**Background**
Freestyle pilots fly 5-inch quadcopters through an onboard camera, and they crash often. They need a bare frame kit that takes their own motors, boards, cameras and battery, and that can be repaired at the flying field.

**Goals**
- An unobstructed view at least 90° wide, seen in plan from the pilot camera, past 127 mm propellers. Neighbouring propellers at least 8 mm apart.
- Pilot camera 19 mm wide, with M2 side screws and a lens up to 14 mm across, set by hand anywhere from level to 40° up.
- A 140 g action camera on top, on the standard three-prong M5 joint.
- A broken motor support changed with one hand tool, the electronics staying in place.
- Landings on grass and concrete on replaceable points, never on screw heads.

**Constraints**
- Four motors, M3 on 16 to 19 mm circles, each pulling up to 15 N and turning at up to 30,000 rpm.
- Flying mass up to 750 g, including a 250 g battery strapped on top.
- Control boards on M3 squares of 30.5 or 20 mm, up to 18 mm high. Video unit on an M2 square of 20 mm.
- A video antenna on an SMA bulkhead socket, and a 3 mm receiver aerial, at the tail.
- Each motor support should survive a 100 N knock at the motor, square to the propeller plane.
- Bare frame: 180 g at most, and within 275 × 205 × 60 mm.
- 300 kits a year. Parts cost at most 150 dollars a kit, tooling apart.
- The maker is a small sheet-cutting and plastics workshop. It has no supply of carbon-fibre sheet and cannot print soft plastics.

# The design

**What the flight asks**

Four motors at 15 N lift 60 N. On 750 g that is 60 / 7.4, about 8 g. The 250 g battery then presses on the frame with 20 N, and the 140 g action camera with 11 N. These loads are small. The 100 N knock on an arm is nearly seven times a motor's pull, so the crash will test the material and flight will not.

I draw the frame on its back, x toward the nose and z from the top plate to the belly. "Top" and "lower" mean as in flight.

**Getting the propellers out of the picture**

A square layout with a 250 mm diagonal is the obvious start. Centred where I want the thrust, its front motors stand at x = 68.5, y = 88.4. Seen from the camera's tilt axis at x = 52.8, the propeller discs close the view to about 70°, which fails the brief.

So I set the front motors back and out, at (48.3, ±103.6), and sweep the rear ones to (−88, ±106). The diagonal stays 250 mm. The front disc's centre is now 103.7 mm from the camera axis, and its edge begins 55° off the nose, so the clear view is 109°. Front and rear motors are 136.3 mm apart, which leaves 9.3 mm between propellers. The price is two arm lengths instead of one.

**Arms that come off**

Arms cut in one piece with the body would save screws, but one crash would scrap the whole plate and mean lifting out the boards. I use four separate arms, clamped at their roots between a lower and an upper plate.

Two M3 cap screws hold each arm, both driven from below with a 2.5 mm key. The outer one passes through both plates into a nut pressed into the upper plate. The inner one lies under the boards, where a nut would be in the way, so I tap its thread into the arm. Its tip stands 2.2 mm into the upper plate and locates it without reaching the bay. A cross-shaped key between the four roots stops an arm swinging in a sideways knock. To change an arm, take out its two screws and slide it outward.

The longest lever is the rear arm's, 103.4 mm from motor to outer screw. There 15 × 103.4 = 1,550 N mm acts on a section 17.9 mm wide less a 3.2 mm hole and 4.5 mm thick, with a modulus of 49.6 mm³. That gives 31 MPa.

**Which sheet**

Carbon laminate would suit best, but the maker cannot get it. I compare phenolic laminate, glass-epoxy laminate and aluminium. Phenolic bears roughly 100 MPa in bending, which is enough for flight. The 100 N knock gives 140 MPa even in an arm 5.5 mm thick, which it does not bear.

An aluminium arm would need about 4 mm of 6061-T6 to take that knock without yielding. The four arms would then weigh about 80 g instead of 62 g, and the frame about 192 g against a limit of 180 g. So I cut the arms from glass-epoxy laminate, along its weave: it bears over 300 MPa, and the knock gives 100 × 103.4 / 49.6 = 208 MPa. At 5.5 mm thick these arms would weigh 76 g and take the frame to 188 g, so they are 4.5 mm thick.

The lower and upper plates are glass-epoxy too, because the same knock bends them with up to 100 × 106 = 10,600 N mm, or 121 MPa on 84 mm of plate width. The top plate, the key and the camera sides are phenolic, which is cheap to rout. Glass-epoxy dust harms the lungs, so that sheet is routed, and its edges are broken, under extraction.

All plates, arms and the key are routed from flat sheet, so 300 kits a year need no dies. The cost aim settles one more choice: each arm has its motor recess on both faces and thread leads at both mouths, so the same piece turned over serves the other side. I stock two kinds of arm instead of four.

**Two bays of different height**

Boards 18 mm high fit a 20 mm bay. A 19 mm camera, about as tall as it is wide, would have 1 mm to spare there and could not tilt. Raising the whole top plate would add height and longer standoffs everywhere. Instead the upper plate stops behind the camera and the lower plate carries on to the nose. The nose bay gains the thickness of one plate and one arm: 20 + 2.5 + 4.5 = 27 mm. The 20 mm aluminium standoffs are stock, the 27 mm ones are ordered to length, 1,200 a year, and one flat 2 mm top plate covers them.

The control boards stand on four broaching studs pressed in from the arms' side. Their heads lie 0.1 mm below the face, because the arms cover them. They stand 9.6 mm into the bay. A 20 mm square of countersunk holes serves smaller boards, whose screws go in before the arms. The video unit has its own M2 square over the tail.

**The camera and its lens**

Two upright 2 mm side plates stand in slots between the lower and top plates. Their shoulders are 0.04 mm higher at each end than the standoffs, so the standoffs' screws clamp them if both heights are held that closely, which the first parts must show. Each holds a soft insert with a pivot hole and a curved slot of 50°, for 5° down to 45° up.

At 45° the rear edge of a 14 mm lens crosses the top plate's inner face at x = 52.8 + 12.8 − 9.9 = 55.7. The notch ends at 57, so a square edge would catch the lens. A 45° bevel takes the inner edge back to 55.3. The action camera mount above carries the bevel on.

**What touches the ground**

Skids, nose bumper, inserts, antenna mount and action camera mount must give when pushed on or knocked. I make them in TPU. Pads cut from flat sheet would avoid tools, but could not grip an arm's edge or hold a leaning antenna. With no soft printing here, they are injection moulded, with draft on the tall walls and with the thickest places cored out. One skid fits all four arms, which saves a mould. The skid crowns stand 0.4 mm beyond the bumper screws, the lowest screw heads.

**Wires and strap**

Motor wires are taped along the arms. The workshop breaks the routed edges of the arms, the upper plate and the top plate before assembly, because sharp ones would cut the wires and the strap. The battery strap goes round the top plate's waist, between its wider parts. The upper plate's tail has two cable-tie slots.

**Putting it together**

Each arm goes on the lower plate with its root screw left slack. The key drops between the roots. The upper plate, already carrying nuts, studs and short standoffs, goes over the screw tips, and the clamp screws follow. Then come the long standoffs, bumper, camera sides, antenna mount, top plate, action camera mount and skids. All screws get thread lock: 1 N m on the clamp screws, but only 0.4 N m on the root screws, whose thread is in laminate.

**Check against the brief**

- Clear view: met past the propellers, 109°. The nose standoffs also stay outside 90° if the lens's front is at least 10 mm ahead of the tilt axis; a shorter camera will see them. Propeller gap: met, 9.3 mm against 8 mm.
- Pilot camera: met for a 14 mm lens, 5° down to 45° up, and for the 19 mm width, with 19.2 mm between the inserts and holes for M2 screws. The case is to be tested: one 19 mm tall, pivoted at mid-height, meets the top plate at full tilt if it stands more than 8.6 mm ahead of the axis, and the lower plate if it stands more than 10.6 mm behind it. Common cameras must be measured against these lengths and the 10 mm above; if they fail, the pivot must move.
- Action camera: the joint fits; how steady it is on soft lugs is to be tested.
- Arm change: met, two screws and one key, boards untouched. Moving the motor across takes the same key only if its own screws are M3 cap screws, so the buyer must be asked to fit those.
- Landing points: missed in hard landings and on grass. At rest on flat concrete the bumper screws are clear by 0.4 mm at most, less what the arms bend under the weight; worn or squashed crowns will let them touch. The skids must stand beyond the motor screws, and the bumper, carried back under the belly, beyond every head there, with openings that let the arms' screws and washers out. How to shape both within the 6 g left is still to be worked out.
- Motor pull: met, 31 MPa of 300 at the rear arm's outer screw. Across the middle the two plates share 15 × (103.6 + 106) = 3,140 N mm; about 84 mm of plate width around the roots gives 36 MPa. The arms' M3 slots cover the 16 to 19 mm circles.
- Battery: met for strength. Between standoffs 60 mm apart it bends the top plate with 20 × 26 × 34 / 60 = 295 N mm; on some 20 mm of 2 mm sheet that is 22 MPa of phenolic's 100. Raised screw heads at x = −32 would leave only about 53 mm of the plate's length clear behind the action camera mount, and a head may pierce a cell and start a fire. So those two screws are countersunk flush, and the plate is 1.5 mm wider on each side there to hold them; that clears 93 mm. A longer battery needs a pad under it, because the heads at the tail are raised.
- 30,000 rpm: to be tested. I estimate that a rear arm bends about 2.5 mm at full thrust and rings near 60 Hz, which may trouble the gyro. If it does, the arms must be made stiffer, and their added mass saved elsewhere.
- 100 N knock: not shown yet. It gives 208 MPa on a rear arm and up to 121 MPa on the plates, of the 300 MPa that glass-epoxy bears. But 208 MPa is the average beside the outer screw's hole, and a peak 1.44 times as high at its edge reaches the limit. That peak must be worked out and sample arms knocked; if they break, the arm must be wider there.
- Boards, video unit and antennas: met, with M3 squares of 30.5 and 20 mm, an M2 square of 20 mm, a 6.5 mm D-hole for the SMA socket and 3 mm holes for the aerial. The bay is 20 mm high, so over an 18 mm stack the battery strap has only 2 mm under the top plate. With 6 mm grommets the studs leave 3.6 mm of thread, so the buyer needs threaded spacers.
- Mass: 174 g as drawn against 180 g, but not assured: arm sheet a tenth over thickness adds 6 g, so the order must limit its thickness. Any excess there and the better landing points must together add no more than 6 g. Flying mass is open: frame, battery and action camera take 564 g, and the buyer's other parts must fit in the remaining 186 g.
- Size: met, 247 × 183 × 53 mm over skids, prongs and lugs, within 275 × 205 × 60 mm.
- Cost: not costed; the parts must be priced against the 150 dollars before release. Flat routed sheet, arms that fit either side and bought hardware serve it. Five moulds are a heavy tooling bill for 300 kits a year.

The model below does not have the better landing points yet. It must not be released, nor any mould cut, without them.

design.py (build123d, millimetres) builds the pieces and their assembly, and ends with product, the parts list, where each made piece names the folder of its shop programs. Its other words: bodies: what moves as one, the first standing still; joins: how the copies of a body hold; joints: a tree, each at 0 in the pose drawn; order: each copy with the way it comes from, and how far; show: about six seconds of the product at work; hosted: borne by the machine named in part_of; part_of: the larger machine; yearly: how many are made in a year; spec: the ratings, loads, sizes and flows of such a product.

FILE: design.py
"""The frame lies on its back: x toward the nose, z from the top plate to the skids.
Outlines are lists of corners (x, y, radius); a symmetric one lists its +y half."""
import math

from build123d import *


# ---- Thicknesses and levels
TOP_T, MAIN_T, ARM_T, SIDE_T = 2.0, 2.5, 4.5, 2.0
KEY_T = ARM_T - 0.5  # the plates clamp the arms, not the key
REAR_POST_L = 20.0
FRONT_POST_L = REAR_POST_L + MAIN_T + ARM_T
TOP_Z = 16.0
BAY_Z = TOP_Z + TOP_T
UPPER_Z = BAY_Z + REAR_POST_L
ARM_Z = UPPER_Z + MAIN_T
LOWER_Z = ARM_Z + ARM_T
BELLY_Z = LOWER_Z + MAIN_T

# ---- Holes
M3, M3_TAP_DRILL, M3_PITCH = 3.0, 2.5, 0.5
M3_CLEAR, M2_CLEAR = 3.2, 2.2
M3_MOULDED, M5_MOULDED = 3.4, 5.3
THREAD_LEAD = 0.25  # chamfer at each mouth of an arm's tapped hole
NUT_HOLE = 4.2  # plain through hole for an M3 broaching nut
STUD_HOLE, STUD_SEAT_D, STUD_SEAT_DEPTH = 3.0, 4.8, 0.6  # take an M3 broaching stud, its head 0.1 below the face
SINK_D = 6.5  # takes a DIN 7991 M3 head just below the face

# ---- Soft pieces
GRIP = 0.15  # squeeze of a push fit, a side
DRAFT = 1.0  # they are moulded

# ---- Hole patterns, +y side
FRONT_MOTOR, REAR_MOTOR = (48.3, 103.6), (-88.0, 106.0)  # 250 on the diagonal
FRONT_BOLTS = [(23.7, 25.1), (18.2, 8.0)]  # outer, inner
REAR_BOLTS = [(-23.7, 25.0), (-14.4, 9.8)]
BODY_Y, POST_Y = 15.5, 12.0
NOSE_X, CAGE_X, BAY_X, TAIL_X = 68.0, 28.0, -32.0, -72.0  # the four pairs of standoffs
STACK_X, STACK_PITCH, MINI_STACK_PITCH = 2.0, 30.5, 20.0  # flight stack, M3 on 30.5 and 20 squares
VIDEO_X, VIDEO_PITCH = -52.0, 20.0  # video unit, M2 on a 20 square
TIE_Y, TIE_L, TIE_W = 6.2, 3.6, 1.7  # cable tie slots

# ---- Tabs of the camera cage
FRONT_TAB_X, REAR_TAB_X, TAB_L, TAB_PLAY, RELIEF_D = 60.2, 35.4, 5.5, 0.1, 1.2  # the reliefs at the tabs' roots
TOP_TAB_H = TOP_T - 0.2  # stays short of the action camera mount

# ---- Lower plate
WAIST = (0, 17.6, 2)
LOWER_NOSE = [(71.3, BODY_Y, 3.5), (75, 0, 40)]
LOWER_OUTLINE = [(-14.2, 0, 1.5), (-30, 20.5, 8), (-29.6, 28.5, 5), (-22.6, 32.2, 5), WAIST, (25.3, 33.2, 6), (36.8, BODY_Y, 15), *LOWER_NOSE]
LOWER_VENT = [(30.6, 4.2, 1.2), (40.5, 4.2, 3), (50.8, 9.6, 1.2), (36, 9.6, 2)]
LOWER_WINDOW = [(41.5, 0, 2), (61.3, 6.5, 3), (65.8, 0, 2)]

# ---- Upper plate
UPPER_TAIL = [(-71.3, 0, 2.5), (-77.2, 3.8, 1.5), (-75.2, BODY_Y, 3.5)]
UPPER_FRONT = [(30.5, 23, 4), (24, 16, 5), (24, 5, 3), (21.5, 0, 3)]  # clears the cage's standoffs
UPPER_OUTLINE = [*UPPER_TAIL, (-35.5, BODY_Y, 17), (-27, 34.8, 6.5), WAIST, (25.5, 33.3, 5.5), *UPPER_FRONT]
UPPER_VENT = [(-58.2, 9.5, 1.2), (-47.6, 9.5, 2), (-43, 3.9, 1.2), (-49, 3.9, 3)]
UPPER_WINDOWS = [[(-68.8, 0, 2), (-65.2, 5.9, 1.5), (-52.8, 0, 1.2)], [(-35.9, 0, 3), (-34.2, 5.2, 1.2), (-30, 4.6, 2), (-26.6, 0, 1.5)]]

# ---- Top plate
TOP_NOTCH_X = 57.0
TOP_NOSE = [(71.5, BODY_Y, 3.4), (71.5, 8.6, 3.2), (TOP_NOTCH_X, 7.4, 7)]
LENS_RELIEF_R, LENS_RELIEF_LAND = 8.2, 0.3  # a bevel inside the notch lets a 14 mm lens tilt 45 degrees up
TOP_OUTLINE = [(-65.6, 0, 4), (-75.5, 9.6, 3), (-75.5, BODY_Y, 3.4), (-30.5, BODY_Y + 1.5, 30), (-16.8, 22.6, 4), (-2.5, 17.3, 42), (14, 20.2, 6), (27, BODY_Y, 35), *TOP_NOSE]
TOP_VENTS = [
    [(-67.6, 9.4, 1.2), (-59.5, 3.8, 2), (-48, 3.8, 3), (-40, 7.4, 1.2), (-40, 9.4, 1.2)],
    [(-24.6, 11.2, 2), (-17.6, 16, 2), (-8, 12.4, 30), (8.2, 12.2, 1.2), (-1.2, 3.9, 2), (-14.3, 3.9, 2)],
    [(5.2, 3.8, 1.2), (19, 12.4, 1.3), (20, 7.8, 6), (23.8, 3.8, 1.2)],
]
TOP_WINDOWS = [[(-45, 0, 2), (-27, 5.5, 3), (-18.6, 0, 2)], [(33.8, 0, 2), (46.3, 7.9, 2), (50.8, 5.6, 1.2), (49.4, 0, 14)]]

# ---- Arms: x along the arm from the motor's axis
PAD = [(24.4, 0, 6.3), (7.4, 10.7, 3), (1.5, 9.2, 14), (-7.6, 12.4, 4)]
NECK = (-20, 4.6, 26)
FLARE_X, FLARE_Y, FLARE_R = -67.0, 6.1, 80.0
MOTOR_PCD = (16.0, 19.0)  # M3 motor faces, 16 x 16 to 16 x 19
RECESS_D, RECESS_DEPTH = 8.0, 1.5  # clears the motor's circlip; on both faces, so that an arm fits either side
TIP_HOLE_X, TIP_HOLE_D = 12.0, 6.0
# The roots, in the frame's x and y, seat in the four corners of a cross-shaped key
KEY_REAR, KEY_FRONT, KEY_SPINE, KEY_BAR, KEY_REACH, KEY_PLAY, KEY_LEAD = -13.0, 20.0, 2.5, (-4.0, 6.0), 9.0, 0.1, 0.5
ROOT_Y, ROOT_REAR_X, ROOT_FRONT_X = KEY_SPINE + KEY_PLAY, KEY_BAR[0] - KEY_PLAY, KEY_BAR[1] + KEY_PLAY
FRONT_ROOT = [(13.8, 26, 10), (ROOT_FRONT_X, 10, 4), (ROOT_FRONT_X, ROOT_Y, 2), (21.4, ROOT_Y, 3), (25.6, 16, 3), (32, 21.3, 1.5)]
REAR_ROOT = [(-31.6, 20.3, 10), (-17, ROOT_Y, 3), (ROOT_REAR_X, ROOT_Y, 2), (ROOT_REAR_X, 10, 3), (-13.6, 19.5, 8), (-16.2, 29.8, 2)]
KEY_OUTLINE = [(KEY_REAR, KEY_SPINE, 1.5), (KEY_BAR[0], KEY_SPINE, 1.8), (KEY_BAR[0], KEY_REACH, 2),
               (KEY_BAR[1], KEY_REACH, 2), (KEY_BAR[1], KEY_SPINE, 1.8), (KEY_FRONT, KEY_SPINE, 1.5)]

# ---- Camera side plate: x as in the frame, y from the top plate's inner face
SIDE_REAR, SIDE_FRONT = 31.2, 64.8
SIDE_NIP = 0.04  # each shoulder stands this far beyond the standoffs, so that their screws clamp the cage
SIDE_H = FRONT_POST_L + 2 * SIDE_NIP
SIDE_ARCH = [(39.6, 0, 0.5), (42, 4, 5), (51.5, 4, 10), (56, 0, 0.5)]
SIDE_FRONT_NOTCH = [(SIDE_FRONT, 7.8, 1), (61.7, 10.8, 2), (61.9, 20.2, 1.5), (SIDE_FRONT, 21.2, 1)]
SIDE_VENT = [(55, SIDE_H, 1), (50.3, 24.6, 3), (43.8, 24.6, 3), (39.5, SIDE_H, 1)]
SIDE_REAR_NOTCH = [(SIDE_REAR, 21.6, 1), (34.6, 20.6, 2), (37.6, 17.3, 2), (37.6, 14.2, 2), (SIDE_REAR, 8.2, 1)]
PIVOT, PIVOT_LEAN = (52.8, 12.8), 20.0  # the FPV camera's tilt axis, and the middle of its tilt

# ---- Camera insert: y along its middle, from the pivot
INSERT_OUTLINE = [(0, -8, 1.9), (3.2, 1, 15), (6.1, 6.9, 1.6), (0, 9.8, 9), (-6.1, 6.9, 1.6), (-3.2, 1, 15)]
INSERT_PROUD, INSERT_FLANGE, INSERT_FLANGE_T = 0.4, 1.2, 1.4  # 19.2 between the flanges, for a 19 mm camera
TILT_SLOT_R, TILT_SLOT_ARC = 6.0, 50.0  # the slot lets a hand tilt the camera from 5 degrees down to 45 up

# ---- Standoffs and cone washers
POST_AF, POST_THREAD, POST_DRILL, POST_CHAMFER = 5.0, 7.0, 9.5, 0.3  # thread depths
CONE_BASE_D, CONE_TOP_D, CONE_H, CONE_LAND, CONE_BORE, CONE_FLOOR = 9.6, 6.9, 3.8, 0.4, 5.8, 0.8  # the screw's head lies flush

# ---- Arm skid: x and y as the arm's, z from the pad's face
SKID_OUTLINE = [(26.6, 0, 8.2), (7.6, 12.6, 6), (1.3, 11.2, 14), (-8.2, 14.4, 7), (-18.2, 6.8, 4), (-19, 0, 20)]
SKID_RIM, SKID_SOLE, SKID_LEAN, SKID_EDGE_R = 4.0, 2.8, 5.0, 1.6
SKID_HEEL = [(-13.6, 0, 0), (-13.2, -SKID_RIM, 0), (-40, -SKID_RIM, 0), (-40, 0, 0)]  # in x and z: the rim is open toward the arm's neck
SKID_LEAD = 0.5  # chamfer inside the rim's free edge
SKID_TOE_X, SKID_TOE_SLOPE, SKID_TOE_R = 12.0, 15.0, 8.0
SKID_SEAT_Z, SKID_SEAT_D = 2.0, 5.8  # heads of the M3 motor screws
# The frame lands on the crowns, which stand 0.4 beyond the bumper screws.
# Sections of the crown: height, then x and half width at its heel, shoulder and toe, and the corner radius
SKID_CROWN = [(2.5, -16.2, 4.4, -7, 11, 11, 7, 2.5), (3.8, -14.4, 3.6, -7, 8.2, 2.5, 5.2, 2.2), (5.5, -12.2, 2.6, -7, 5.3, -1.6, 3.4, 1.7), (7.7, -9.2, 1.3, -7, 2.3, -4.4, 1.5, 1), (8.4, -8, 0.6, -6.8, 1.1, -5.6, 0.7, 0.5)]
SKID_CORE_X, SKID_CORE_D, SKID_CORE_H = -7.4, (4.4, 1.6), 5.2  # the crown is cored out from the pad's side

# ---- Nose bumper
BUMPER_OUTLINE = [(69, 0, 4), (63.8, 8.5, 8), (63.8, 15.8, 4), (73.2, 15.8, 5), (77.6, 0, 40)]
BUMPER_T, BUMPER_LIP_Y, BUMPER_PLAY, BUMPER_EDGE = 2.5, 13.5, 0.25, 0.6

# ---- Antenna mount: x from the tail standoffs, z from the top plate's inner face
SLEEVE_D, SLEEVE_BORE, SLEEVE_L = 8.7, 5.6, REAR_POST_L - 0.2  # the bore's waist grips the standoff's corners
PRONG_PLAN = [(0, 8.5, 0), (0, 13, 0), (-36, 19.5, 0), (-36, 16.8, 0), (-9, 8.7, 0)]
PRONG_SIDE = [(1, SLEEVE_L, 0), (-35, SLEEVE_L, 3), (-35, 13.6, 3.1), (-18.6, 13.6, 1), (-16.4, 17.4, 0), (1, 17.4, 0)]
PRONG_HOLES_X, PRONG_HOLE_Z, PRONG_HOLE_D = (-31.0, -24.8), 16.8, 3.0
BRIDGE_PLAN = [(-10.4, 0, 22), (-8.3, 8.4, 0), (1, 8.4, 0)]
WELL_PLAN = [(-8.2, 0, 20), (-6.4, 7.3, 0), (2, 7.3, 0)]  # room for the socket's own hexagon and its lead
WELL_LEAN = 3.0  # of the well's open front
SMA_AT, SMA_LEAN, SMA_WALL, SMA_D, SMA_FLAT = (-5.0, 9.3), 40.0, 2.4, 6.5, 6.0  # D-hole of a 1/4-36 SMA bulkhead socket
CHEEK = [(1, SLEEVE_L, 0), (-8.3, SLEEVE_L, 0), (-15.8, 11.6, 4), (-21.4, 4, 2), (-15.8, 0.4, 1.5), (-13.6, 3.6, 0.5), (-11.4, 3, 2), (-8, 4.8, 3), (1, 4.8, 0)]
# A cheek on each side guards the antenna's stem. They stand 14 apart, for an 8 mm socket spanner on the SMA nuts
CHEEK_Y, CHEEK_T = 6.9, 2.1

# ---- Action camera mount: z from the top plate's outer face, away from the frame
MOUNT_T, MOUNT_NOTCH_X = 2.5, 59.5
MOUNT_OUTLINE = [(24.3, BODY_Y, 3.4), *TOP_NOSE[:2], (MOUNT_NOTCH_X, 7.4, 6)]
LUG_X, LUG_H, LUG_R, LUG_ARC, LUG_FEET = 52.5, 10.0, 6.0, (10, 125), (36.5, 59.2)
LUG_T, LUG_GAP, FINGER_ROOM_R = 2.9, 3.3, 8.0  # GoPro three-prong face: fingers 3 thick with R7.5 ends, M5 bolt
BOSS_L, BOSS_NUT_AF, BOSS_NUT_DEPTH = 3.8, 8.0, 3.4  # pocket for that bolt's nut
BOSS_CORE, BOSS_CORE_T = [(38.5, 0, 0), (46.2, 9, 1), (46.8, 0, 0)], 2.0  # in x and z: the thick lug is cored out from the flat face

# ---- Screws
CLAMP_SCREW_L, SHORT_SCREW_L, LONG_SCREW_L, STACK_SCREW_L = 14, 8, 10, 12  # lengths inside nuts, arms and standoffs
BUTTON_D, BUTTON_H, BUTTON_FLAT = 5.7, 1.65, 2.3
CAP_D, CAP_H, TIP_CHAMFER = 5.5, 3.0, 0.35
FLAT_D, FLAT_H, FLAT_LAND = 6.0, 1.7, 0.2  # DIN 7991 head
FLAT_DROP = (SINK_D - FLAT_D) / 2 - FLAT_LAND  # the head seats this far below the face
STUD_HEAD_D, STUD_HEAD_H, STUD_SHANK = 4.6, 0.5, 1.65  # M3 broaching stud
NUT_D, NUT_H, NUT_SHANK = 6.2, 1.5, 1.5  # M3 broaching nut
KNURL_BITE = 0.1  # the straight knurl of nut and stud cuts its own splines in the hole; it is drawn plain, at its mean diameter

PAST = 40.0  # a cut of this length runs clear through a small piece


def whole(half):
    """All corners of an outline that is symmetric about x, from its +y half."""
    return half + [(x, -y, r) for x, y, r in reversed(half) if y]


def flipped(corners):
    return [(x, -y, r) for x, y, r in reversed(corners)]


def pairs(points):
    return [(x, side * y) for x, y in points for side in (1, -1)]


def square(x, pitch):
    return pairs([(x - pitch / 2, pitch / 2), (x + pitch / 2, pitch / 2)])


def posts(*xs):
    return pairs([(x, POST_Y) for x in xs])


def profile(corners, plane=Plane.XY, grow=0.0):
    """The sketch of a polygon with rounded corners, grown all round if asked."""
    with BuildSketch(plane) as sketch:
        with BuildLine():
            FilletPolyline(*[c[:2] for c in corners], radius=[c[2] for c in corners], close=True)
        make_face()
        if grow:
            offset(amount=grow)
    return sketch.sketch


def tab_slots(*xs):
    """Slots for the side plates' tabs, with a relief at each corner."""
    length, width = TAB_L + TAB_PLAY, SIDE_T + TAB_PLAY
    with BuildSketch() as sketch:
        with Locations(*posts(*xs)):
            Rectangle(length, width)
            with GridLocations(length - RELIEF_D, 0, 2, 1):
                SlotCenterToCenter(width, RELIEF_D, rotation=90)
    return sketch.sketch


def lens_relief(notch_x, thickness):
    """A 45 degree cone from z = 0 up, which bevels the end of a notch down to a narrow land."""
    centre = notch_x + LENS_RELIEF_R - (thickness - LENS_RELIEF_LAND)
    return Solid.make_cone(LENS_RELIEF_R, LENS_RELIEF_R - thickness, thickness, Plane((centre, 0, 0)))


def lean(height):
    """How far a drafted wall leans over that height."""
    return height * math.tan(math.radians(DRAFT))


def blade(y, thickness, at_z, root_z, tip_z):
    """The section across x of a wall that thins from its root to its tip, and has that thickness at at_z."""
    root, tip = thickness / 2 + lean(abs(at_z - root_z)), thickness / 2 - lean(abs(tip_z - at_z))
    return profile([(y - root, root_z, 0), (y + root, root_z, 0), (y + tip, tip_z, 0), (y - tip, tip_z, 0)], Plane.YZ)


OUTER_BOLTS, INNER_BOLTS = (pairs(bolts) for bolts in zip(FRONT_BOLTS, REAR_BOLTS))
CLAMP_BOLTS = OUTER_BOLTS + INNER_BOLTS
STACK_BOLTS, MINI_STACK_BOLTS = square(STACK_X, STACK_PITCH), square(STACK_X, MINI_STACK_PITCH)


def make_lower_plate():
    with BuildPart() as plate:
        extrude(profile(whole(LOWER_OUTLINE)), MAIN_T)
        for window in (LOWER_VENT, flipped(LOWER_VENT), whole(LOWER_WINDOW)):
            extrude(profile(window), MAIN_T, mode=Mode.SUBTRACT)
        extrude(tab_slots(FRONT_TAB_X), MAIN_T, mode=Mode.SUBTRACT)
        with Locations(*CLAMP_BOLTS, *posts(NOSE_X, CAGE_X)):
            Hole(M3_CLEAR / 2)
    return plate.part


def make_upper_plate():
    with BuildPart() as plate:
        extrude(profile(whole(UPPER_OUTLINE)), MAIN_T)
        for window in (UPPER_VENT, flipped(UPPER_VENT), *map(whole, UPPER_WINDOWS)):
            extrude(profile(window), MAIN_T, mode=Mode.SUBTRACT)
        with BuildSketch():
            with Locations(*pairs([(TAIL_X, TIE_Y)])):
                SlotOverall(TIE_L, TIE_W, rotation=90)
        extrude(amount=MAIN_T, mode=Mode.SUBTRACT)
        with Locations(*OUTER_BOLTS):
            Hole(NUT_HOLE / 2)
        with Locations(*INNER_BOLTS, *posts(BAY_X, TAIL_X)):
            Hole(M3_CLEAR / 2)
        with Locations(*square(VIDEO_X, VIDEO_PITCH)):
            Hole(M2_CLEAR / 2)
        with Locations(*[(x, y, MAIN_T) for x, y in STACK_BOLTS]):
            CounterBoreHole(STUD_HOLE / 2, STUD_SEAT_D / 2, STUD_SEAT_DEPTH)
        with Locations(*[(x, y, MAIN_T) for x, y in MINI_STACK_BOLTS]):  # a 20 mm stack's own screws and nuts go in before the arms
            CounterSinkHole(M3_CLEAR / 2, SINK_D / 2, counter_sink_angle=90)
    return plate.part


def make_top_plate():
    with BuildPart() as plate:
        extrude(profile(whole(TOP_OUTLINE)), TOP_T)
        for window in (*TOP_VENTS, *map(flipped, TOP_VENTS), *map(whole, TOP_WINDOWS)):
            extrude(profile(window), TOP_T, mode=Mode.SUBTRACT)
        extrude(tab_slots(FRONT_TAB_X, REAR_TAB_X), TOP_T, mode=Mode.SUBTRACT)
        add(lens_relief(TOP_NOTCH_X, TOP_T).mirror(Plane.XY.offset(TOP_T / 2)), mode=Mode.SUBTRACT)
        with Locations(*[Location((x, y, 0), (180, 0, 0)) for x, y in posts(BAY_X)]):  # flush, because the battery lies on them
            CounterSinkHole(M3_CLEAR / 2, SINK_D / 2, counter_sink_angle=90)
        with Locations(*posts(NOSE_X, CAGE_X, TAIL_X)):
            Hole(M3_CLEAR / 2)
    return plate.part


def heading(motor, bolts):
    """An arm points from its outer bolt to its motor."""
    return math.degrees(math.atan2(motor[1] - bolts[0][1], motor[0] - bolts[0][0]))


def on_arm(motor, bolts, x, y):
    """A point of the frame in that arm's coordinates."""
    spot = Vector(x - motor[0], y - motor[1]).rotate(Axis.Z, -heading(motor, bolts))
    return spot.X, spot.Y


def motor_slots(width, z=0.0):
    inner, outer = MOTOR_PCD
    with BuildSketch(Plane.XY.offset(z)) as sketch:
        with PolarLocations((inner + outer) / 4, 4, start_angle=45):
            SlotCenterToCenter((outer - inner) / 2, width)
    return sketch.sketch


def arm(motor, bolts, root):
    beam = [*PAD, NECK, (FLARE_X, FLARE_Y, FLARE_R)]
    outer, inner = (on_arm(motor, bolts, *bolt) for bolt in bolts)
    with BuildPart() as part:
        extrude(profile(beam + [(*on_arm(motor, bolts, x, y), r) for x, y, r in root] + flipped(beam[1:])), ARM_T)
        extrude(motor_slots(M3_CLEAR), ARM_T, mode=Mode.SUBTRACT)
        with Locations(outer):
            Hole(M3_CLEAR / 2)
        with Locations(Location(inner, (180, 0, 0)), Location((*inner, ARM_T))):  # tapped M3 through
            CounterSinkHole(M3 / 2, M3 / 2 + THREAD_LEAD, counter_sink_angle=90)
        with Locations((TIP_HOLE_X, 0)):
            Hole(TIP_HOLE_D / 2)
        with Locations((0, 0, RECESS_DEPTH / 2), (0, 0, ARM_T - RECESS_DEPTH / 2)):
            Cylinder(RECESS_D / 2, RECESS_DEPTH, mode=Mode.SUBTRACT)
    return part.part


def make_front_arm():
    return arm(FRONT_MOTOR, FRONT_BOLTS, FRONT_ROOT)


def make_rear_arm():
    return arm(REAR_MOTOR, REAR_BOLTS, REAR_ROOT)


def make_arm_key():
    with BuildPart() as key:
        extrude(profile(whole(KEY_OUTLINE)), KEY_T)
        chamfer(key.edges() - key.edges().filter_by(Axis.Z), KEY_LEAD)
    return key.part


def tab(x, y, height):
    """The corners of a tab, in the order in which an anticlockwise outline meets them."""
    half = math.copysign(TAB_L / 2, height)
    return [(x + half, y, 0), (x + half, y + height, 0.3), (x - half, y + height, 0.3), (x - half, y, 0)]


def tab_roots():
    """Centres of the corner reliefs that let the side plate's shoulders seat beside its tabs."""
    out = RELIEF_D / 2 / math.sqrt(2)
    roots = ((REAR_TAB_X, -out), (FRONT_TAB_X, -out), (FRONT_TAB_X, SIDE_H + out))
    return [(x + side * (TAB_L / 2 + out), y) for x, y in roots for side in (1, -1)]


SIDE_OUTLINE = [
    (SIDE_REAR, 0, 0), *tab(REAR_TAB_X, 0, -TOP_TAB_H), *SIDE_ARCH, *tab(FRONT_TAB_X, 0, -TOP_TAB_H), (SIDE_FRONT, 0, 0), *SIDE_FRONT_NOTCH,
    (SIDE_FRONT, SIDE_H, 0), *tab(FRONT_TAB_X, SIDE_H, MAIN_T), *SIDE_VENT, (SIDE_REAR, SIDE_H, 0.5), *SIDE_REAR_NOTCH,
]


def make_camera_side_plate():
    with BuildPart() as plate:
        extrude(profile(SIDE_OUTLINE), SIDE_T)
        with Locations(*tab_roots()):
            Hole(RELIEF_D / 2)
        extrude(profile(INSERT_OUTLINE, Plane(Location(PIVOT, -PIVOT_LEAN))), SIDE_T, mode=Mode.SUBTRACT)
    return plate.part


def make_camera_insert():
    with BuildPart() as insert:
        extrude(profile(INSERT_OUTLINE, grow=INSERT_FLANGE), -INSERT_FLANGE_T)
        extrude(profile(INSERT_OUTLINE, grow=GRIP), SIDE_T + INSERT_PROUD)
        chamfer(insert.edges().group_by(Axis.Z)[-1], INSERT_PROUD)
        with BuildSketch():
            Circle(M2_CLEAR / 2)  # M2 side screws of a micro FPV camera
            with BuildLine(mode=Mode.PRIVATE):
                swing = CenterArc((0, 0), TILT_SLOT_R, 90 - TILT_SLOT_ARC / 2, TILT_SLOT_ARC)
            SlotArc(swing, M2_CLEAR)
        extrude(amount=PAST, both=True, mode=Mode.SUBTRACT)
    return insert.part


def standoff(length):
    point = M3_TAP_DRILL / 2 / math.tan(math.radians(59))
    corner = POST_AF / math.sqrt(3)
    with BuildPart() as post:
        with BuildSketch():
            RegularPolygon(corner, 6)
        extrude(amount=length)
        for end in (Plane.XZ, Plane((0, 0, length), (1, 0, 0), (0, 1, 0))):
            with BuildSketch(end):
                Polygon((0, 0), (M3 / 2, 0), (M3 / 2, POST_THREAD), (M3_TAP_DRILL / 2, POST_THREAD), (M3_TAP_DRILL / 2, POST_DRILL - point), (0, POST_DRILL), align=None)
                Polygon((corner - POST_CHAMFER, 0), (corner + POST_CHAMFER, 0), (corner + POST_CHAMFER, 2 * POST_CHAMFER), align=None)
            revolve(axis=Axis.Z, mode=Mode.SUBTRACT)
    return post.part


def make_front_standoff():
    return standoff(FRONT_POST_L)


def make_rear_standoff():
    return standoff(REAR_POST_L)


def make_cone_washer():
    with BuildPart() as washer:
        with BuildSketch(Plane.XZ):
            Polygon((0, 0), (CONE_BASE_D / 2, 0), (CONE_BASE_D / 2, CONE_LAND), (CONE_TOP_D / 2, CONE_H), (0, CONE_H), align=None)
        revolve(axis=Axis.Z)
        with Locations((0, 0, CONE_H)):
            CounterBoreHole(M3_CLEAR / 2, CONE_BORE / 2, CONE_H - CONE_FLOOR)
    return washer.part


def pad_outline(grow, z=0.0):
    return profile(whole([*PAD, NECK, (FLARE_X, FLARE_Y, 1)]), Plane.XY.offset(z), grow)


def make_arm_skid():
    with BuildPart() as skid:
        extrude(profile(whole(SKID_OUTLINE), Plane.XY.offset(-SKID_RIM)), SKID_RIM + SKID_SOLE)
        draft(skid.faces() - skid.faces().filter_by(Axis.Z), Plane.XY.offset(-SKID_RIM), SKID_LEAN)
        split(bisect_by=Plane((SKID_TOE_X, 0, SKID_SOLE)).rotated((0, SKID_TOE_SLOPE, 0)), keep=Keep.BOTTOM)
        fillet(skid.edges().filter_by(Axis.Y).group_by(Axis.Z)[-1], SKID_TOE_R)
        sole_edges = skid.edges().filter_by(lambda edge: edge.bounding_box().min.Z > 0)
        fillet(sole_edges - sole_edges.filter_by(Axis.Y), SKID_EDGE_R)
        extrude(pad_outline(-GRIP), -SKID_RIM, mode=Mode.SUBTRACT)
        loft([pad_outline(SKID_LEAD - GRIP, -SKID_RIM), pad_outline(-GRIP, SKID_LEAD - SKID_RIM)], ruled=True, mode=Mode.SUBTRACT)
        extrude(profile(SKID_HEEL, Plane.XZ), PAST, both=True, mode=Mode.SUBTRACT)
        loft([profile(whole([(x0, y0, r), (x1, y1, r), (x2, y2, r)]), Plane.XY.offset(z)) for z, x0, y0, x1, y1, x2, y2, r in SKID_CROWN])
        extrude(motor_slots(M3_MOULDED), SKID_SEAT_Z, mode=Mode.SUBTRACT)
        extrude(motor_slots(SKID_SEAT_D, SKID_SEAT_Z), SKID_CROWN[-1][0], taper=-DRAFT, mode=Mode.SUBTRACT)
        with Locations((SKID_CORE_X, 0, SKID_CORE_H / 2)):
            Cone(SKID_CORE_D[0] / 2, SKID_CORE_D[1] / 2, SKID_CORE_H, mode=Mode.SUBTRACT)
    return skid.part


def make_nose_bumper():
    with BuildPart() as bumper:
        extrude(profile(whole(BUMPER_OUTLINE), Plane.XY.offset(-MAIN_T)), MAIN_T + BUMPER_T)
        fillet(bumper.edges().group_by(Axis.Z)[-1], BUMPER_EDGE)
        extrude(profile(whole(LOWER_OUTLINE), grow=BUMPER_PLAY), -MAIN_T, mode=Mode.SUBTRACT)
        with Locations(*[(x, y, -MAIN_T / 2) for x, y in pairs([(NOSE_X, BUMPER_LIP_Y + PAST / 2)])]):
            Box(PAST, PAST, MAIN_T, mode=Mode.SUBTRACT)
        with Locations(*posts(NOSE_X)):
            Hole(M3_MOULDED / 2)
    return bumper.part


SMA_PLANE = Plane((SMA_AT[0], 0, SMA_AT[1])).rotated((0, SMA_LEAN, 0))
WELL_FRONT = Plane((0, 0, SLEEVE_L)).rotated((0, 90 + WELL_LEAN, 0))


def hanging(corners, taper=DRAFT):
    """A drafted prism that hangs from the antenna mount's flat back."""
    with BuildPart() as prism:
        extrude(profile([(x, -y, r) for x, y, r in corners], Plane((0, 0, SLEEVE_L), (1, 0, 0), (0, 0, -1))), SLEEVE_L, dir=(0, 0, -1), taper=taper)
    return prism.part


def sma_hole(z):
    with BuildSketch(SMA_PLANE.offset(z)) as sketch:
        Circle(SMA_D / 2)
        split(bisect_by=Plane.YZ.offset(SMA_FLAT - SMA_D / 2), keep=Keep.BOTTOM)
    return sketch.sketch


def make_antenna_mount():
    with BuildPart() as prong:
        add(hanging(PRONG_PLAN))
        extrude(profile(PRONG_SIDE, Plane.XZ), PAST, both=True, mode=Mode.INTERSECT)
        with Locations(*[Plane.XZ.location * Location((x, PRONG_HOLE_Z)) for x in PRONG_HOLES_X]):
            Cylinder(PRONG_HOLE_D / 2, 2 * PAST, mode=Mode.SUBTRACT)
    with BuildPart() as cheek:
        extrude(profile(CHEEK, Plane.XZ), PAST, both=True)
        extrude(blade(CHEEK_Y + CHEEK_T / 2, CHEEK_T, SLEEVE_L, SLEEVE_L, 0), PAST, both=True, mode=Mode.INTERSECT)
    with BuildPart() as well:
        add(hanging(whole(WELL_PLAN)))
        split(bisect_by=SMA_PLANE.offset(SMA_WALL / 2))
    with BuildPart() as mount:
        add(hanging(whole(BRIDGE_PLAN)))
        split(bisect_by=SMA_PLANE.offset(-SMA_WALL / 2))
        add([cheek.part, cheek.part.mirror(Plane.XZ)])
        split(bisect_by=WELL_FRONT, keep=Keep.BOTTOM)
        add(well.part, mode=Mode.SUBTRACT)
        extrude(sma_hole(0), SMA_WALL / 2, both=True, mode=Mode.SUBTRACT)
        add([prong.part, prong.part.mirror(Plane.XZ)])
        with Locations(*[(x, y, SLEEVE_L / 2) for x, y in posts(0)]):
            Cone(SLEEVE_D / 2 - lean(SLEEVE_L), SLEEVE_D / 2, SLEEVE_L)
            for turn in (0, 180):
                Cone(SLEEVE_BORE / 2, SLEEVE_BORE / 2 + lean(SLEEVE_L / 2), SLEEVE_L / 2, rotation=(turn, 0, 0), align=(Align.CENTER, Align.CENTER, Align.MIN), mode=Mode.SUBTRACT)
    return mount.part


LUG_PITCH = LUG_T + LUG_GAP
BOSS_Y = -LUG_PITCH - BOSS_L / 2
LUG_BOLT_PLANE = Plane((LUG_X, 0, LUG_H), (1, 0, 0), (0, -1, 0))


def lug_bolt_room():
    """The thumb screw's hole, and the pocket of its nut in the thick lug."""
    with BuildPart() as room:
        with Locations(LUG_BOLT_PLANE):
            Cylinder(M5_MOULDED / 2, 2 * (LUG_PITCH + LUG_T))
        with BuildSketch(LUG_BOLT_PLANE.offset(LUG_PITCH + LUG_T / 2 + BOSS_L - BOSS_NUT_DEPTH)):
            RegularPolygon(BOSS_NUT_AF / 2, 6, major_radius=False, rotation=30)
        extrude(amount=PAST, taper=-DRAFT)
    return room.part


def boss_core():
    with BuildPart() as core:
        extrude(profile(BOSS_CORE, Plane.XZ), PAST, both=True)
        extrude(blade(BOSS_Y, BOSS_CORE_T, 0, 0, LUG_H), NOSE_X, both=True, mode=Mode.INTERSECT)
    return core.part


def make_action_camera_mount():
    with BuildPart() as lugs:
        for y, thickness in ((LUG_PITCH, LUG_T), (0, LUG_T), (BOSS_Y, LUG_T + BOSS_L)):
            extrude(blade(y, thickness, LUG_H, 0, LUG_H + 2 * LUG_R), NOSE_X, both=True)
        with BuildSketch(Plane.XZ):
            with BuildLine():
                rear, front = LUG_FEET
                crown = CenterArc((LUG_X, LUG_H), LUG_R, *LUG_ARC)
                Polyline(crown @ 1, (rear, MOUNT_T), (rear, 0), (front, 0), (front, MOUNT_T), crown @ 0)
            make_face()
        extrude(amount=PAST, both=True, mode=Mode.INTERSECT)
    with BuildPart() as mount:
        extrude(profile(whole(MOUNT_OUTLINE)), MOUNT_T)
        with Locations(LUG_BOLT_PLANE):
            Cylinder(FINGER_ROOM_R, 2 * LUG_PITCH, mode=Mode.SUBTRACT)
        add(lugs.part)
        add([lug_bolt_room(), boss_core(), lens_relief(MOUNT_NOTCH_X, MOUNT_T)], mode=Mode.SUBTRACT)
        with Locations(*posts(NOSE_X, CAGE_X)):
            Hole(M3_MOULDED / 2)
    return mount.part


def shank(length):
    """The half section of an M3 thread's chamfered tip."""
    return [(0, -length, 0), (M3 / 2 - TIP_CHAMFER, -length, 0), (M3 / 2, TIP_CHAMFER - length, 0)]


def screw(head, length, key, key_depth):
    """An M3 screw with a hexagon socket; head: its half section, from the shank to the top face."""
    top = head[-1][1]
    with BuildPart() as part:
        revolve(profile([*shank(length), *head, (0, top, 0)], Plane.XZ), Axis.Z)
        with BuildSketch(Plane.XY.offset(top)):
            RegularPolygon(key / 2, 6, major_radius=False)
        extrude(amount=-key_depth, mode=Mode.SUBTRACT)
    return part.part


def make_cap_screw(length):
    return screw([(M3 / 2, 0, 0), (CAP_D / 2, 0, 0), (CAP_D / 2, CAP_H, 0.4)], length, 2.5, 1.6)


def make_button_screw(length):
    return screw([(M3 / 2, 0, 0), (BUTTON_D / 2, 0, 0), (BUTTON_D / 2, 0.3, 0), (2.2, 1.25, 2.5), (BUTTON_FLAT / 2, BUTTON_H, 0)], length, 2, 1.1)


def make_flat_screw(length):
    """Its length includes the head, and its origin lies on the head's face."""
    return screw([(M3 / 2, -FLAT_H, 0), (FLAT_D / 2, -FLAT_LAND, 0), (FLAT_D / 2, 0, 0)], length, 2, 1.1)


def make_stack_screw():
    """Its origin lies under the head."""
    knurl = (STUD_HOLE + KNURL_BITE) / 2
    with BuildPart() as stud:
        revolve(profile([*shank(STACK_SCREW_L - STUD_HEAD_H), (M3 / 2, -STUD_SHANK, 0), (knurl, -STUD_SHANK, 0), (knurl, 0, 0),
                         (STUD_HEAD_D / 2, 0, 0), (STUD_HEAD_D / 2, STUD_HEAD_H, 0), (0, STUD_HEAD_H, 0)], Plane.XZ), Axis.Z)
    return stud.part


def make_press_nut():
    with BuildPart() as nut:
        Cylinder(NUT_D / 2, NUT_H, align=(Align.CENTER, Align.CENTER, Align.MIN))
        Cylinder((NUT_HOLE + KNURL_BITE) / 2, NUT_SHANK, align=(Align.CENTER, Align.CENTER, Align.MAX))
        Hole(M3 / 2)
    return nut.part


LUG_Z, HEEL = TOP_Z - LUG_H, (TAIL_X - BUTTON_FLAT / 2, TOP_Z - BUTTON_H)
TILT = math.atan2(HEEL[1] - LUG_Z, LUG_X - HEEL[0]) + math.asin(LUG_R / math.dist(HEEL, (LUG_X, LUG_Z)))
POSE = Location((0, 0, LUG_R - LUG_X * math.sin(TILT) - LUG_Z * math.cos(TILT)), (0, -math.degrees(TILT), 0))
UP, DOWN = (0, 0, 0), (180, 0, 0)


def at(x, y, z, turn=UP):
    return POSE * Location((x, y, z), turn)


def spot(x, y, z):
    return list(at(x, y, z).position)


def way(x, y, z):
    return list(Vector(x, y, z).rotate(Axis.Y, -math.degrees(TILT)))


def pad_place(motor, bolts, side, z):
    return at(motor[0], side * motor[1], z, (0, 0, side * heading(motor, bolts)))


def arm_place(motor, bolts, side):
    """The arm of the -y side is the same piece, turned over."""
    return pad_place(motor, bolts, 1, ARM_Z) if side > 0 else pad_place(motor, bolts, -1, LOWER_Z) * Rotation(*DOWN)


def insert_place(side):
    return at(PIVOT[0], side * (POST_Y - SIDE_T / 2), BAY_Z - SIDE_NIP + PIVOT[1]) * Rotation(0, PIVOT_LEAN, 0) * Rotation(90, 90 + side * 90, 0)

if __name__ == "__main__":
    front_arm, rear_arm, skid, side_plate, insert = make_front_arm(), make_rear_arm(), make_arm_skid(), make_camera_side_plate(), make_camera_insert()
    front_post, rear_post, cone, nut = make_front_standoff(), make_rear_standoff(), make_cone_washer(), make_press_nut()
    clamp_screw, cap_screw, stack_screw = make_cap_screw(CLAMP_SCREW_L), make_cap_screw(LONG_SCREW_L), make_stack_screw()
    short_screw, long_screw, flat_screw = make_button_screw(SHORT_SCREW_L), make_button_screw(LONG_SCREW_L), make_flat_screw(SHORT_SCREW_L)
    front, rear = (FRONT_MOTOR, FRONT_BOLTS), (REAR_MOTOR, REAR_BOLTS)
    assembly = Compound(children=[
        at(0, 0, UPPER_Z) * make_upper_plate(),  # Upper plate-1
        at(0, 0, LOWER_Z) * make_lower_plate(),  # Lower plate-1
        at(0, 0, TOP_Z) * make_top_plate(),  # Top plate-1
        at(0, 0, ARM_Z) * make_arm_key(),  # Arm key-1
        *[arm_place(*front, side) * front_arm for side in (1, -1)],  # Front arm
        *[arm_place(*rear, side) * rear_arm for side in (1, -1)],  # Rear arm
        *[pad_place(*end, side, LOWER_Z) * skid for end in (front, rear) for side in (1, -1)],  # Arm skid
        *[at(0, side * POST_Y + SIDE_T / 2, BAY_Z - SIDE_NIP, (90, 0, 0)) * side_plate for side in (1, -1)],  # Camera side plate
        *[insert_place(side) * insert for side in (1, -1)],  # Camera insert
        *[at(x, y, BAY_Z) * front_post for x, y in posts(NOSE_X, CAGE_X)],  # Front standoff
        *[at(x, y, BAY_Z) * rear_post for x, y in posts(BAY_X, TAIL_X)],  # Rear standoff
        at(0, 0, BELLY_Z) * make_nose_bumper(),  # Nose bumper-1
        at(TAIL_X, 0, BAY_Z) * make_antenna_mount(),  # Antenna mount-1
        at(0, 0, TOP_Z, DOWN) * make_action_camera_mount(),  # Action camera mount-1
        *[at(x, y, BELLY_Z) * cone for x, y in CLAMP_BOLTS],  # Cone washer
        *[at(x, y, BELLY_Z + CONE_FLOOR) * clamp_screw for x, y in OUTER_BOLTS],  # Clamp screw
        *[at(x, y, BELLY_Z + CONE_FLOOR) * cap_screw for x, y in INNER_BOLTS],  # Root screw
        *[at(x, y, UPPER_Z, DOWN) * nut for x, y in OUTER_BOLTS],  # Press nut
        *[at(x, y, ARM_Z - STUD_SEAT_DEPTH) * stack_screw for x, y in STACK_BOLTS],  # Stack screw
        *[at(x, y, BELLY_Z + BUMPER_T) * cap_screw for x, y in posts(NOSE_X)],  # Bumper screw
        *[at(x, y, BELLY_Z) * short_screw for x, y in posts(CAGE_X)],  # Standoff screw
        *[at(x, y, ARM_Z) * short_screw for x, y in posts(BAY_X, TAIL_X)],  # Standoff screw
        *[at(x, y, TOP_Z, DOWN) * short_screw for x, y in posts(TAIL_X)],  # Standoff screw
        *[at(x, y, TOP_Z + FLAT_DROP, DOWN) * flat_screw for x, y in posts(BAY_X)],  # Flush screw
        *[at(x, y, TOP_Z - MOUNT_T, DOWN) * long_screw for x, y in posts(NOSE_X, CAGE_X)],  # Mount screw
    ])

CARBON = {"material": "phenolic laminate", "finish": "#303034 plastic"}
GLASS = {"material": "glass-epoxy laminate", "finish": "#303034 plastic"}  # the arms lie along its weave
# The blue pieces are soft TPU 95A: the push fits and the camera lugs give, and the antenna prongs fold aside when knocked.
SOFT = {"material": "TPU", "finish": "#62dcf5 plastic"}
ANODISED = {"material": "aluminium 6061-T6", "finish": "black anodised"}
BLACK = {"finish": "blackened steel"}


def copies(name, *numbers):
    return [f"{name}-{n}" for n in numbers]


def put(names, direction, travel):
    return {"put": names, "from": way(*direction), "travel": travel}


def m3(male, z0, z1):
    return {"male": male, "d": M3, "pitch": M3_PITCH, "from": [0, 0, z0], "to": [0, 0, z1]}


def bought_standoff(length, grams):
    return {"bought": f"hexagon standoff M3 x {length:g}, {POST_AF:g} across flats, tapped both ends", "grams": grams, **ANODISED,
            "threads": [m3(False, 0, POST_THREAD), m3(False, length, length - POST_THREAD)]}


def with_washer(screw, washer):
    """A cone washer is slipped on its screw, and goes in with it."""
    group = f"{screw} with washer"
    return [{"group": group, "steps": [{"put": [screw]}, put([washer], BELOW, 20)]}, put([f"@{group}"], ABOVE, 20)]


ABOVE, BELOW = (0, 0, 1), (0, 0, -1)
FOUR = range(1, 5)
SCREWS_OUT = {"outer": 360 * CLAMP_SCREW_L / M3_PITCH, "inner": 360 * 2 * CLAMP_SCREW_L / M3_PITCH}
ARM_OUT = 40
# Newtons at full throttle: a 2207 motor with a 5-inch propeller, and the battery and action camera at the 8 g that four of them give
THRUST, BATTERY_LOAD, CAMERA_LOAD = 15, 20, 11
ARMS = [  # name, copy, side, motor, bolts
    ("front right", "Front arm-1", 1, FRONT_MOTOR, FRONT_BOLTS),
    ("front left", "Front arm-2", -1, FRONT_MOTOR, FRONT_BOLTS),
    ("rear right", "Rear arm-1", 1, REAR_MOTOR, REAR_BOLTS),
    ("rear left", "Rear arm-2", -1, REAR_MOTOR, REAR_BOLTS),
]


def outward(side, motor, bolts):
    angle = math.radians(side * heading(motor, bolts))
    return math.cos(angle), math.sin(angle), 0


def screws_of(*names):
    """The screw joints of those arms, each with the angle at which it is out."""
    return {f"{name} {which} screw": out for name in names for which, out in SCREWS_OUT.items()}


def arm_joints(name, side, motor, bolts):
    """An arm is changed by taking out its two screws and sliding it off the key."""
    slide = {"name": f"{name} arm", "type": "slide", "on": "frame", "moves": f"{name} arm", "at": spot(bolts[0][0], side * bolts[0][1], ARM_Z + ARM_T / 2),
             "axis": way(*outward(side, motor, bolts)), "range": [0, ARM_OUT], "comes_out": True, "after": screws_of(name)}
    screws = [{"name": screw, "type": "screw", "on": thread, "moves": screw, "at": spot(x, side * y, BELLY_Z), "axis": way(*ABOVE), "pitch": M3_PITCH, "range": [0, out], "comes_out": True}
              for (screw, out), (x, y), thread in zip(screws_of(name).items(), bolts, ("frame", f"{name} arm"))]
    return [slide, *screws]


def arm_change(*names):
    screws, arms = screws_of(*names), [f"{name} arm" for name in names]
    return [{"move": move, "seconds": 0.9} for move in (screws, dict.fromkeys(arms, ARM_OUT), dict.fromkeys(arms, 0), dict.fromkeys(screws, 0))]


product = {
    "name": "5-inch FPV quadcopter frame kit, deadcat",
    "yearly": 300,
    "pieces": {
        "Upper plate": {"folder": "upper_plate", **GLASS},
        "Lower plate": {"folder": "lower_plate", **GLASS},
        "Top plate": {"folder": "top_plate", **CARBON},
        "Arm key": {"folder": "arm_key", **CARBON},
        "Front arm": {"folder": "front_arm", **GLASS},
        "Rear arm": {"folder": "rear_arm", **GLASS},
        "Camera side plate": {"folder": "camera_side_plate", **CARBON},
        "Arm skid": {"folder": "arm_skid", **SOFT},
        "Camera insert": {"folder": "camera_insert", **SOFT},
        "Nose bumper": {"folder": "nose_bumper", **SOFT},
        "Antenna mount": {"folder": "antenna_mount", **SOFT},
        "Action camera mount": {"folder": "action_camera_mount", **SOFT},
        "Front standoff": bought_standoff(FRONT_POST_L, 1.3),
        "Rear standoff": bought_standoff(REAR_POST_L, 0.9),
        "Cone washer": {"bought": f"cone washer for M3 cap screw, {CONE_BASE_D:g} x {CONE_H:g}", "grams": 0.35, **ANODISED},
        # These six kinds of screw go in with medium thread lock.
        "Clamp screw": {"bought": f"ISO4762 M3x{CLAMP_SCREW_L}", **BLACK},  # 1 N m: it clamps the arm between both plates
        "Root screw": {"bought": f"ISO4762 M3x{LONG_SCREW_L}", **BLACK},  # 0.4 N m: its thread is in laminate
        "Bumper screw": {"bought": f"ISO4762 M3x{LONG_SCREW_L}", **BLACK},  # 0.2 N m: it bears on a soft piece
        "Standoff screw": {"bought": f"ISO7380 M3x{SHORT_SCREW_L}", **BLACK},  # 0.6 N m
        "Flush screw": {"bought": f"countersunk screw DIN 7991, M3 x {SHORT_SCREW_L}", "material": "steel", "grams": 0.55, **BLACK,  # 0.4 N m: its cone bears on laminate
                        "threads": [m3(True, -FLAT_H, -SHORT_SCREW_L)]},
        "Mount screw": {"bought": f"ISO7380 M3x{LONG_SCREW_L}", **BLACK},  # 0.2 N m: it bears on a soft piece
        # The stack screws are studs, fast in the plate against turning, and stand 9.6 proud of a bay floor that is flat under the boards.
        # The speed controller's 6 mm grommets leave 3.6 of thread for the threaded spacers that carry the flight controller.
        "Stack screw": {"bought": f"knurled broaching stud for laminate, KFH type, M3 x {STACK_SCREW_L}", "material": "steel", "grams": 0.6, "hosted": True, **BLACK,
                        "threads": [m3(True, STUD_SEAT_DEPTH - MAIN_T, STUD_HEAD_H - STACK_SCREW_L)]},
        "Press nut": {"bought": "knurled broaching nut for laminate, M3", "material": "steel", "grams": 0.35, "finish": "zinc steel", "threads": [m3(False, NUT_H, -NUT_SHANK)]},
    },
    "part_of": "5-inch FPV quadcopter",
    # The kit has no motors, boards or cameras, so the rotors' and cameras' axes are only holes. What moves is an arm when it is changed.
    "bodies": {
        "frame": ["Upper plate-1"],
        **{f"{name} arm": [arm, f"Arm skid-{n}"] for n, (name, arm, *_) in enumerate(ARMS, 1)},
        **{screw: [f"{piece}-{n}"] for n, (name, *_) in enumerate(ARMS, 1) for screw, piece in zip(screws_of(name), ("Clamp screw", "Root screw"))},
    },
    "joints": [joint for name, _, side, motor, bolts in ARMS for joint in arm_joints(name, side, motor, bolts)],
    "joins": [
        *[[part, "Upper plate-1", "press"] for part in copies("Press nut", *FOUR) + copies("Stack screw", *FOUR)],
        # Skids and inserts are soft and pushed on by hand; the buyer's motor and camera screws then clamp them.
        *[[f"Arm skid-{n}", arm, "press"] for n, (_, arm, *_) in enumerate(ARMS, 1)],
        *[[f"Camera insert-{n}", f"Camera side plate-{n}", "press"] for n in (1, 2)],
    ],
    "order": [
        # Each arm is held by its root screw before the next goes on. The key squares the roots, and the screws' tips locate the upper plate.
        # The root screws are tightened last, with the clamp screws.
        {"put": ["Lower plate-1"]},
        *[step for n, (_, arm, *end) in enumerate(ARMS, 1) for step in (put([arm], outward(*end), ARM_OUT), *with_washer(f"Root screw-{n}", f"Cone washer-{n + 4}"))],
        put(["Arm key-1"], BELOW, 10),
        {"group": "upper deck", "steps": [
            {"put": ["Upper plate-1"]},
            put(copies("Press nut", *FOUR), BELOW, 10),
            put(copies("Stack screw", *FOUR), ABOVE, 20),
            put(copies("Rear standoff", *FOUR), BELOW, 10),
            put(copies("Standoff screw", 3, 4, 5, 6), ABOVE, 15),
        ]},
        put(["@upper deck"], BELOW, 15),
        *[step for n in FOUR for step in with_washer(f"Clamp screw-{n}", f"Cone washer-{n}")],
        put(copies("Front standoff", *FOUR), BELOW, 30),
        put(copies("Standoff screw", 1, 2), ABOVE, 15),
        put(["Nose bumper-1"], ABOVE, 10),
        put(copies("Bumper screw", 1, 2), ABOVE, 15),
        *[step for n, side in ((1, 1), (2, -1)) for step in (
            {"group": f"cage side {n}", "steps": [{"put": [f"Camera side plate-{n}"]}, put([f"Camera insert-{n}"], (0, -side, 0), 8)]},
            put([f"@cage side {n}"], BELOW, 35))],
        put(["Antenna mount-1"], BELOW, 25),
        put(["Top plate-1"], BELOW, 10),
        put(copies("Standoff screw", 7, 8) + copies("Flush screw", 1, 2), BELOW, 15),
        put(["Action camera mount-1"], BELOW, 10),
        put(copies("Mount screw", *FOUR), BELOW, 15),
        put(copies("Arm skid", *FOUR), ABOVE, 10),
    ],
    "show": arm_change("front left", "rear right") + arm_change("front right", "rear left"),
    "spec": {
        "grams": 174,
        "rpm": 30000,
        "mates": [["Upper plate-1", f"holes {STACK_PITCH}"], ["Upper plate-1", f"holes {VIDEO_PITCH}"]],
        "loads": [
            *[{"on": arm, "newtons": THRUST, "way": way(*BELOW), "at": spot(x, side * y, ARM_Z)} for _, arm, side, (x, y), _ in ARMS],
            {"on": "Top plate-1", "newtons": BATTERY_LOAD, "way": way(*ABOVE), "at": spot(STACK_X, 0, TOP_Z)},
            {"on": "Action camera mount-1", "newtons": CAMERA_LOAD, "way": way(*ABOVE), "at": spot(LUG_X, 0, LUG_Z)},
        ],
    },
}
